Subject: Larger probe for our hand-held homogenizers

We sell hand-held ultrasonic homogenizers, rated 100 W and 120 W, to biology and food laboratories. Customers working with up to 300 ml find their present probe too slow. We need a new screw-on ultrasonic probe, the vibrating horn that dips into the sample. We expect to sell 2,000 a year, and its making cost should stay below 45 euros.

It has to fit the converters already in use. Their front face is flat, 15.5 mm across, and the probe must be no wider. In its centre is an M6 x 1 hole, threaded 10 mm deep, whose bottom must not be touched. At full power the face moves 18 µm peak to peak. The electronics search for resonance between 28 and 33 kHz. We want every probe within 0.1 kHz of 30, so that customers can swap them freely.

The working end needs a flat face of at least 40 mm² and a stroke of at least 90 µm peak to peak. It should survive 100 hours at that stroke. It must also reach 25 mm below the rim of a 15 ml tube, 14.5 mm inside, with 2 mm clear all round.

Customers fit probes clean and dry with the 14 mm open-ended spanner we supply, whose jaws are 6 mm thick. They tighten to 8 N m, and the joint must take 10 N m. The converter is built for no more than 40 g hanging on it, and the slot in the carrying case is 90 mm long.

Samples often stand on ice. Between them the probe is cleaned with water, ethanol or bleach, and it goes through the autoclave at 121 °C. Nothing that touches the sample may flake, corrode or trap residue.

## Design

**What the converter and the sample ask for**

The converter gives 18 µm and the sample needs 90 µm, so the probe must multiply the stroke by at least 5.0. A face of 40 mm² is 7.1 mm across. The tube allows at most 14.5 - 2 x 2 = 10.5 mm. A hundred hours at 30 kHz is about 11 thousand million cycles, so fatigue governs the thin end. The other load case is the spanner, at 10 N m.

**Choosing a horn that multiplies by five**

1. *Half a wave long.* A horn resonates at whole numbers of half waves. In titanium sound travels at about √(113.8 GPa / 4,430 kg/m³) = 5,070 m/s, so a plain half-wave rod is 5,070 / (2 x 30,000) = 0.0845 m, or 84.5 mm. A full wave would be twice that and miss the 90 mm slot.

2. *Heavy shank, light neck.* Three shapes are compared, each with the full 15.5 mm at the rear:
   - An exponential horn multiplies by its ratio of diameters. Down to 7.1 mm that is 2.2, or 39 µm. It fails.
   - A plain two-step horn multiplies at best by its ratio of areas. With a 7.1 mm front rod that is 4.7, or 85 µm. It also fails.
   - A thinner neck with an enlarged head separates the two demands: the neck sets the gain and the head sets the face. This is the choice.

3. *Neck 6 mm, head 8 mm.* The area ratio of shank to neck is (15.5/6)² = 6.7. The taper, the hole and the head take some of that, and I estimate a gain of 5.6, to be tested. The head's flat face is 7.6 mm across inside its 0.2 mm edge break, which is 45 mm². A 5 mm neck would give more gain, but its stress at the same stroke would be about 13% higher.

4. *Length 70 mm.* The head's extra mass lowers the resonance, so the horn is shorter than the plain rod: shank 28, taper 7.5, neck 24.5, flare 2.5 and head 7.5 mm.

**Keeping the neck from cracking**

5. *Titanium grade 5, from wrought bar.* The same shape in steel would weigh about 30 x 7.9 / 4.43 = 53 g, over the limit. Aluminium is light enough, but bleach attacks it. Titanium stands the cleaning agents bare, so there is no coating to flake.

6. *Stress at the neck's root.* At 100 µm peak to peak a plain rod sees 113,800 MPa x 0.0372 /mm x 0.050 mm = 212 MPa. The head raises the wave in the neck from 50 to about 55 µm, which gives 233 MPa.

7. *Blends where the section changes.* The taper is a hollow arc of 15 mm radius that meets the neck at about 15 degrees. An R6 blend removes that crease, where the stress is greatest. I estimate about 270 MPa in it, to be tested. At the flare the neck carries about half the root's stress, so R2 serves there. Both blends are polished, because a scratch can start a crack.

**A joint that passes vibration and comes apart**

8. *A separate stud.* A threaded spigot turned on the horn would save a piece. But a damaged thread would then scrap the whole horn, and the spigot would stand in the way of lapping the face around it. A tapped hole leaves that face open, and a standard screw costs little.

9. *A dog-point screw, M6 x 20, in A4 stainless, class 21H.* The hole is 12 mm deep, so 8 mm stands out and stays 2 mm off the converter's bottom. The tap stops 1.5 mm above the hole's floor. The screw's dog, 4 mm across and 3 mm long, passes through the 5 mm core hole and seats on the flat floor. The screw therefore stops at a fixed length and cannot run back when the probe is spun on. Less its end chamfer and the countersink, about 8.1 mm of thread engages in the probe; at most 7.4 mm engages in the converter.

10. *Seating at 3 N m.* With dry friction of 0.2 this presses the dog down with about 2.9 kN. Over its 12.6 mm² that is 230 MPa.

11. *Mating ring.* It is flat from 6.6 to 15.1 mm across, or 145 mm². It is the probe's only stop on the converter and carries the vibration as a change of pressure, so it is lapped flat within 0.01 mm.

12. *Spanner flats.* They are 13.9 mm across, which leaves 0.1 mm for the 14 mm spanner. They are 7 mm long for 6 mm jaws, with a 0.25 mm corner at the shoulder. They start 21 mm from the ring, 9 mm beyond the hole's floor, so the spanner grips solid metal. Toward the tip they run out into the taper, which leaves the cutter a free exit.

**Hitting 30 kHz from bars that differ**

13. *Trim the head.* Bar stiffness may lie between 105 and 120 GPa. Frequency follows its square root, so identical horns would ring between 28.8 and 30.8 kHz. The head is a plain cylinder and is left 1 mm over length. Facing it raises the pitch by an estimated 0.88 kHz per mm, so 0.1 kHz is about 0.11 mm, an easy lathe cut. Finished heads should be 6.2 to 8.4 mm long.

**Making 2,000 a year**

- **Blank:** sawn from 15.875 mm bar, so the shank needs only a skim. The quantity is too small to pay for forging dies.
- **Rear end:** faced, drilled, floor flattened, tapped and turned in one chucking, so that ring, thread and shank share an axis.
- **Front end:** turned with the shank in a collet and a spare stub at the tip on a tailstock centre, with one unbroken finishing pass. The stub is then faced away with its centre hole. The flare rises at no more than 30 degrees to the axis, which a pointed insert can follow.
- **Flats:** both milled in one set-up.
- **Ring:** lapped.
- **Head:** resonance read with a stud seated, tip faced, resonance read again.
- **Finish:** polished with the ring masked.
- **Bought:** the ISO 4028 screw.

**Order of assembly**

1. Wash the probe and blow out its hole.
2. Screw in the stud, dog first, and seat it with a 3 mm key at 3 N m.
3. Fit it to a reference converter, check the resonance and run it in water.
4. Remove, clean and pack.

**Check against the brief**

- **Fit to the converter:** met, if the shank's tolerance runs only downward from 15.5 mm, since there is no margin in width; M6 x 1, 2 mm clear of the hole's bottom.
- **30 kHz within 0.1:** to be tested on each probe; the stiffest expected bar needs about 0.92 mm of the 1 mm left on the head. That rests on an estimated rate, so the allowance must be proved on such a bar or enlarged.
- **Face of 40 mm²:** met, 45 mm².
- **Stroke of 90 µm:** to be tested; 5.6 x 18 = 101 µm expected.
- **100 hours:** to be tested. Against a usual fatigue strength of 510 MPa, quoted for only ten million cycles, the root has a factor of 1.9 at 100 µm. I would like 2, which holds up to about 94 µm. Full power is expected to exceed that, so this stays open: a larger root blend or a cap on the stroke must restore the 2, reckoned with a fatigue strength for 11 thousand million cycles.
- **15 ml tube:** met; neck and head reach at least 33 mm, with 3.25 mm around the head. The shank does not enter, so such a tube must be nearly full.
- **10 N m:** to be tested. At a dry friction of 0.2 the stud is pulled with 5.2 kN, or 260 MPa over 20.1 mm². With 160 MPa of torsion that makes about 380 MPa, against an expected yield of about 450. But class 21H guarantees the screw's hardness, not its tensile strength, so the maker must confirm the yield before release, or a stud with a guaranteed one must replace it. Grease would bring it to yield even at 8 N m, so the instructions must forbid it.
- **14 mm spanner:** met, flats 13.9 mm across and 7 mm long for the 6 mm jaws.
- **40 g:** met, at most 34 g with the stud.
- **90 mm slot:** met, 79 mm at most with the stud.
- **Cleaning and 121 °C:** met at the wetted end for the cleaning agents and steam; it is bare titanium in one piece, without a seam. To be tested: how far the bubbles pit the tip's face in 100 hours and shed metal into the sample, and whether bleach left in the hole attacks the stainless stud. Hydrofluoric acid is excluded.
- **Samples on ice:** cold does not harm titanium, but it raises the pitch slightly; the shift is to be measured.
- **100 and 120 W, up to 300 ml:** to be tested.
- **45 euros:** not costed. Near-size bar, a standard screw and no dies serve it, but machining, lapping and trimming must be priced for 2,000 a year.

design.py (build123d, millimetres) builds the pieces and their assembly, and ends with product, the parts list, where each made piece names the folder of its shop programs. Its other words: bodies: what moves as one, the first standing still; joints: a tree, each at 0 in the pose drawn; holds_by: the pair that keeps a setting, or hand, or load; stops: copies that meet at the end of a range; order: each copy with the way it comes from, and how far; show: about six seconds of the product at work; stands: false if it is held, hung or bolted down; comes_out: pulls right out; part_of: the larger machine; yearly: how many are made in a year; spec: the ratings, loads, sizes and flows of such a product.

FILE: design.py
"""Titanium probe with an 8 mm head, for a 30 kHz handheld ultrasonic homogenizer."""
from math import cos, radians, sin

from build123d import *


# Horn: the mating face is z = 0, the head points to +z
KHZ = 30  # lengthwise resonance with the stud fitted; each head is trimmed to it
SHANK_D, SHANK_L = 15.5, 28
TAPER_R, TAPER_L = 15, 7.5
NECK_D, NECK_L = 6, 24.5
FLARE_R, FLARE_L = 10, 2.5
HEAD_D, HEAD_L = 8, 7.5
ROOT_R, BLEND_R = 6, 2  # the neck's blends into taper and flare, against fatigue
EDGE = 0.2  # edge break of both end faces
NECK_Z = SHANK_L + TAPER_L
FLARE_Z = NECK_Z + NECK_L
HEAD_Z = FLARE_Z + FLARE_L
LENGTH = HEAD_Z + HEAD_L

# Flats for a 14 mm open-ended spanner
SPANNER, SPANNER_PLAY, FLAT_L = 14, 0.1, 7
FLATS_AF = SPANNER - SPANNER_PLAY
FLAT_R = 0.25  # the cutter's corner at the shoulder
FLAT_Z = SHANK_L - FLAT_L

# Connector: ISO 4028 M6 x 20 set screw with a dog point
THREAD_D, PITCH = 6, 1
STUD_L, STUD_EDGE = 20, 0.6
DOG_D, DOG_L = 4, 3
KEY_AF, KEY_DEPTH = 3, 3.5
STUD_OUT = 8

# ISO metric M6 x 1 blind hole; the dog reaches past the tap's lead and seats on its flat floor
CORE_D, SINK_D = THREAD_D - PITCH, 6.6
HOLE_L = STUD_L - STUD_OUT
TAP_L = HOLE_L - 1.5 * PITCH

TILT = 48


def make_probe():
    with BuildPart() as probe:
        with BuildSketch(Plane.XZ) as section:
            with BuildLine():
                Polyline((HEAD_D / 2, HEAD_Z), (HEAD_D / 2, LENGTH), (0, LENGTH), (0, 0), (SHANK_D / 2, 0), (SHANK_D / 2, SHANK_L))
                RadiusArc((SHANK_D / 2, SHANK_L), (NECK_D / 2, NECK_Z), TAPER_R)
                Line((NECK_D / 2, NECK_Z), (NECK_D / 2, FLARE_Z))
                RadiusArc((NECK_D / 2, FLARE_Z), (HEAD_D / 2, HEAD_Z), FLARE_R)
            make_face()
            fillet(section.vertices().sort_by_distance((NECK_D / 2, NECK_Z))[0], ROOT_R)
            fillet(section.vertices().sort_by_distance((NECK_D / 2, FLARE_Z))[0], BLEND_R)
        revolve(axis=Axis.Z)
        rims = probe.edges().filter_by(GeomType.CIRCLE).sort_by(Axis.Z)
        chamfer([rims[0], rims[-1]], EDGE)

        # Spanner flats, which run out into the taper
        with BuildSketch(Plane.YZ):
            with Locations((FLATS_AF / 2, FLAT_Z)):
                RectangleRounded(SHANK_D / 2, FLAT_L + TAPER_L, FLAT_R, align=Align.MIN)
            mirror(about=Plane.YZ)
        extrude(amount=SHANK_D / 2, both=True, mode=Mode.SUBTRACT)

        # Tapped hole, and its core hole down to the stud's seat
        with Locations(Plane.XY.reverse()):
            CounterSinkHole(THREAD_D / 2, SINK_D / 2, TAP_L, counter_sink_angle=90)
            Hole(CORE_D / 2, HOLE_L)
    return probe.part


def make_stud():
    with BuildPart() as stud:
        with BuildSketch():
            Circle(THREAD_D / 2)
        extrude(amount=DOG_L - STUD_L)
        chamfer(stud.edges().filter_by(GeomType.CIRCLE), STUD_EDGE)
        with BuildSketch():
            Circle(DOG_D / 2)
        extrude(amount=-STUD_L)
        with BuildSketch():
            RegularPolygon(KEY_AF / 2, 6, major_radius=False)
        extrude(amount=-KEY_DEPTH, mode=Mode.SUBTRACT)
    return stud.part


REAR = Vector(0, 0, LENGTH * sin(radians(TILT)) + (HEAD_D / 2 - EDGE) * cos(radians(TILT)))
AXIS = Vector(cos(radians(TILT)), 0, -sin(radians(TILT)))
HELD = Location(REAR, (0, 90 + TILT, 0))

if __name__ == "__main__":
    assembly = Compound(children=[
        HELD * make_probe(),  # Probe-1
        HELD * Pos(0, 0, -STUD_OUT) * Rot(180, 0, 0) * make_stud(),  # Stud-1
    ])

# Handling: degrees on the threads, torques in N mm, forces in N
FREE = 360 * (HOLE_L - DOG_L) / PITCH  # the stud leaves the probe
MOUNTED = 360 * STUD_OUT / PITCH  # the mating face meets the converter's
SEAT_TURN, NIP_TURN = 10, 15  # the key presses the dog on its seat; the spanner stretches the stud
WEIGHT, RUNNING, WIPE = 0.33, 2, 2
SEATED, TIGHT, BREAKAWAY, RATED = 3000, 8000, 6000, 10000
ON_STUD = REAR - AXIS * STUD_OUT * 3 / 4
ON_SHANK = REAR + AXIS * FLAT_Z / 2
ON_FLAT = REAR + AXIS * (FLAT_Z + FLAT_L / 2) - Vector(0, FLATS_AF / 2, 0)
FLANKS = "dry thread flanks"


def screwing(act, start, end, source):
    """The stud is turned in the probe, from one (angle, torque) to another."""
    return {"act": act, "joint": "thread", "from": start[0], "to": end[0], "grip": "Stud-1", "at": ON_STUD,
            "hold": "Probe-1", "by": [["Stud-1", "Probe-1"], FLANKS], "curve": [start, end], "source": source}


def handling(act, mate, by, curve, source, at=ON_SHANK):
    """The probe is moved by hand against something from outside."""
    return {"act": act, "mate": mate, "grip": "Probe-1", "at": at, "by": by, "curve": curve, "source": source}


product = {
    "name": "Ultrasonic homogenizer probe, 8 mm",
    "yearly": 2000,
    "part_of": "handheld ultrasonic homogenizer",
    "stands": False,
    "pieces": {
        "Probe": {"folder": "probe", "material": "titanium grade 5", "finish": "polished titanium",
                  "threads": [{"male": False, "d": THREAD_D, "pitch": PITCH, "from": [0, 0, 0], "to": [0, 0, TAP_L]}]},
        "Stud": {"bought": f"ISO 4028 dog point set screw M{THREAD_D} x {STUD_L}, A4-21H",
                 "material": "stainless steel 316", "finish": "stainless steel",
                 "threads": [{"male": True, "d": THREAD_D, "pitch": PITCH, "from": [0, 0, 0], "to": [0, 0, DOG_L - STUD_L]}]},
    },
    "bodies": {"probe": ["Probe-1"], "stud": ["Stud-1"]},
    "joints": [{"name": "thread", "type": "screw", "on": "probe", "moves": "stud", "at": REAR, "axis": -AXIS,
                "pitch": PITCH, "range": [0, FREE], "comes_out": True, "holds_by": ["Stud-1", "Probe-1"]}],
    "stops": [{"joint": "thread", "at": 0, "between": ["Stud-1", "Probe-1"]}],
    "order": [{"put": ["Probe-1"]}, {"put": ["Stud-1"], "from": -AXIS, "travel": HOLE_L + 2}],
    "show": [{"move": {"thread": FREE}, "seconds": 2.5}, {"move": {"thread": 0}, "seconds": 3.5}],
    "spec": {
        "grams": 34, "khz": KHZ,
        "watts": 120,
        "mates": [["Probe-1", f"M{THREAD_D}"], ["Stud-1", f"M{THREAD_D}"]],  # machine threads, not fluid ports
        "wetted": ["Probe-1"], "meets": ["water", "ethanol", "bleach", "autoclave"], "range_c": [0, 121],
        "loads": [{"joint": "thread", "newton_metres": RATED / 1000}],
        "acts": [
            handling("lift", "bench", ["weight"], [(0, 0), (1, WEIGHT), (50, WEIGHT)], "worked"),
            screwing("spin the stud in", (FREE, RUNNING), (SEAT_TURN, RUNNING), "usual"),
            screwing("seat the stud with a 3 mm key", (SEAT_TURN, RUNNING), (0, SEATED), "usual"),
            handling("spin the probe on", "converter", [FLANKS], [(0, RUNNING), (MOUNTED, RUNNING)], "usual"),
            handling("tighten with a spanner", "converter", [FLANKS, "converter's face"], [(0, RUNNING), (NIP_TURN, TIGHT)], "usual", ON_FLAT),
            handling("dip the head", "beaker", ["weight"], [(0, -WEIGHT), (2 * HEAD_D, -WEIGHT)], "worked"),  # without the instrument's weight
            handling("wipe neck and head", "tissue", ["tissue's friction"], [(0, 0), (1, WIPE), (LENGTH - NECK_Z, WIPE)], "usual"),
            handling("loosen with a spanner", "converter", [FLANKS, "converter's face"], [(0, BREAKAWAY), (NIP_TURN, RUNNING)], "usual", ON_FLAT),
            handling("spin the probe off", "converter", [FLANKS], [(0, RUNNING), (MOUNTED, RUNNING)], "usual"),
        ],
    },
}
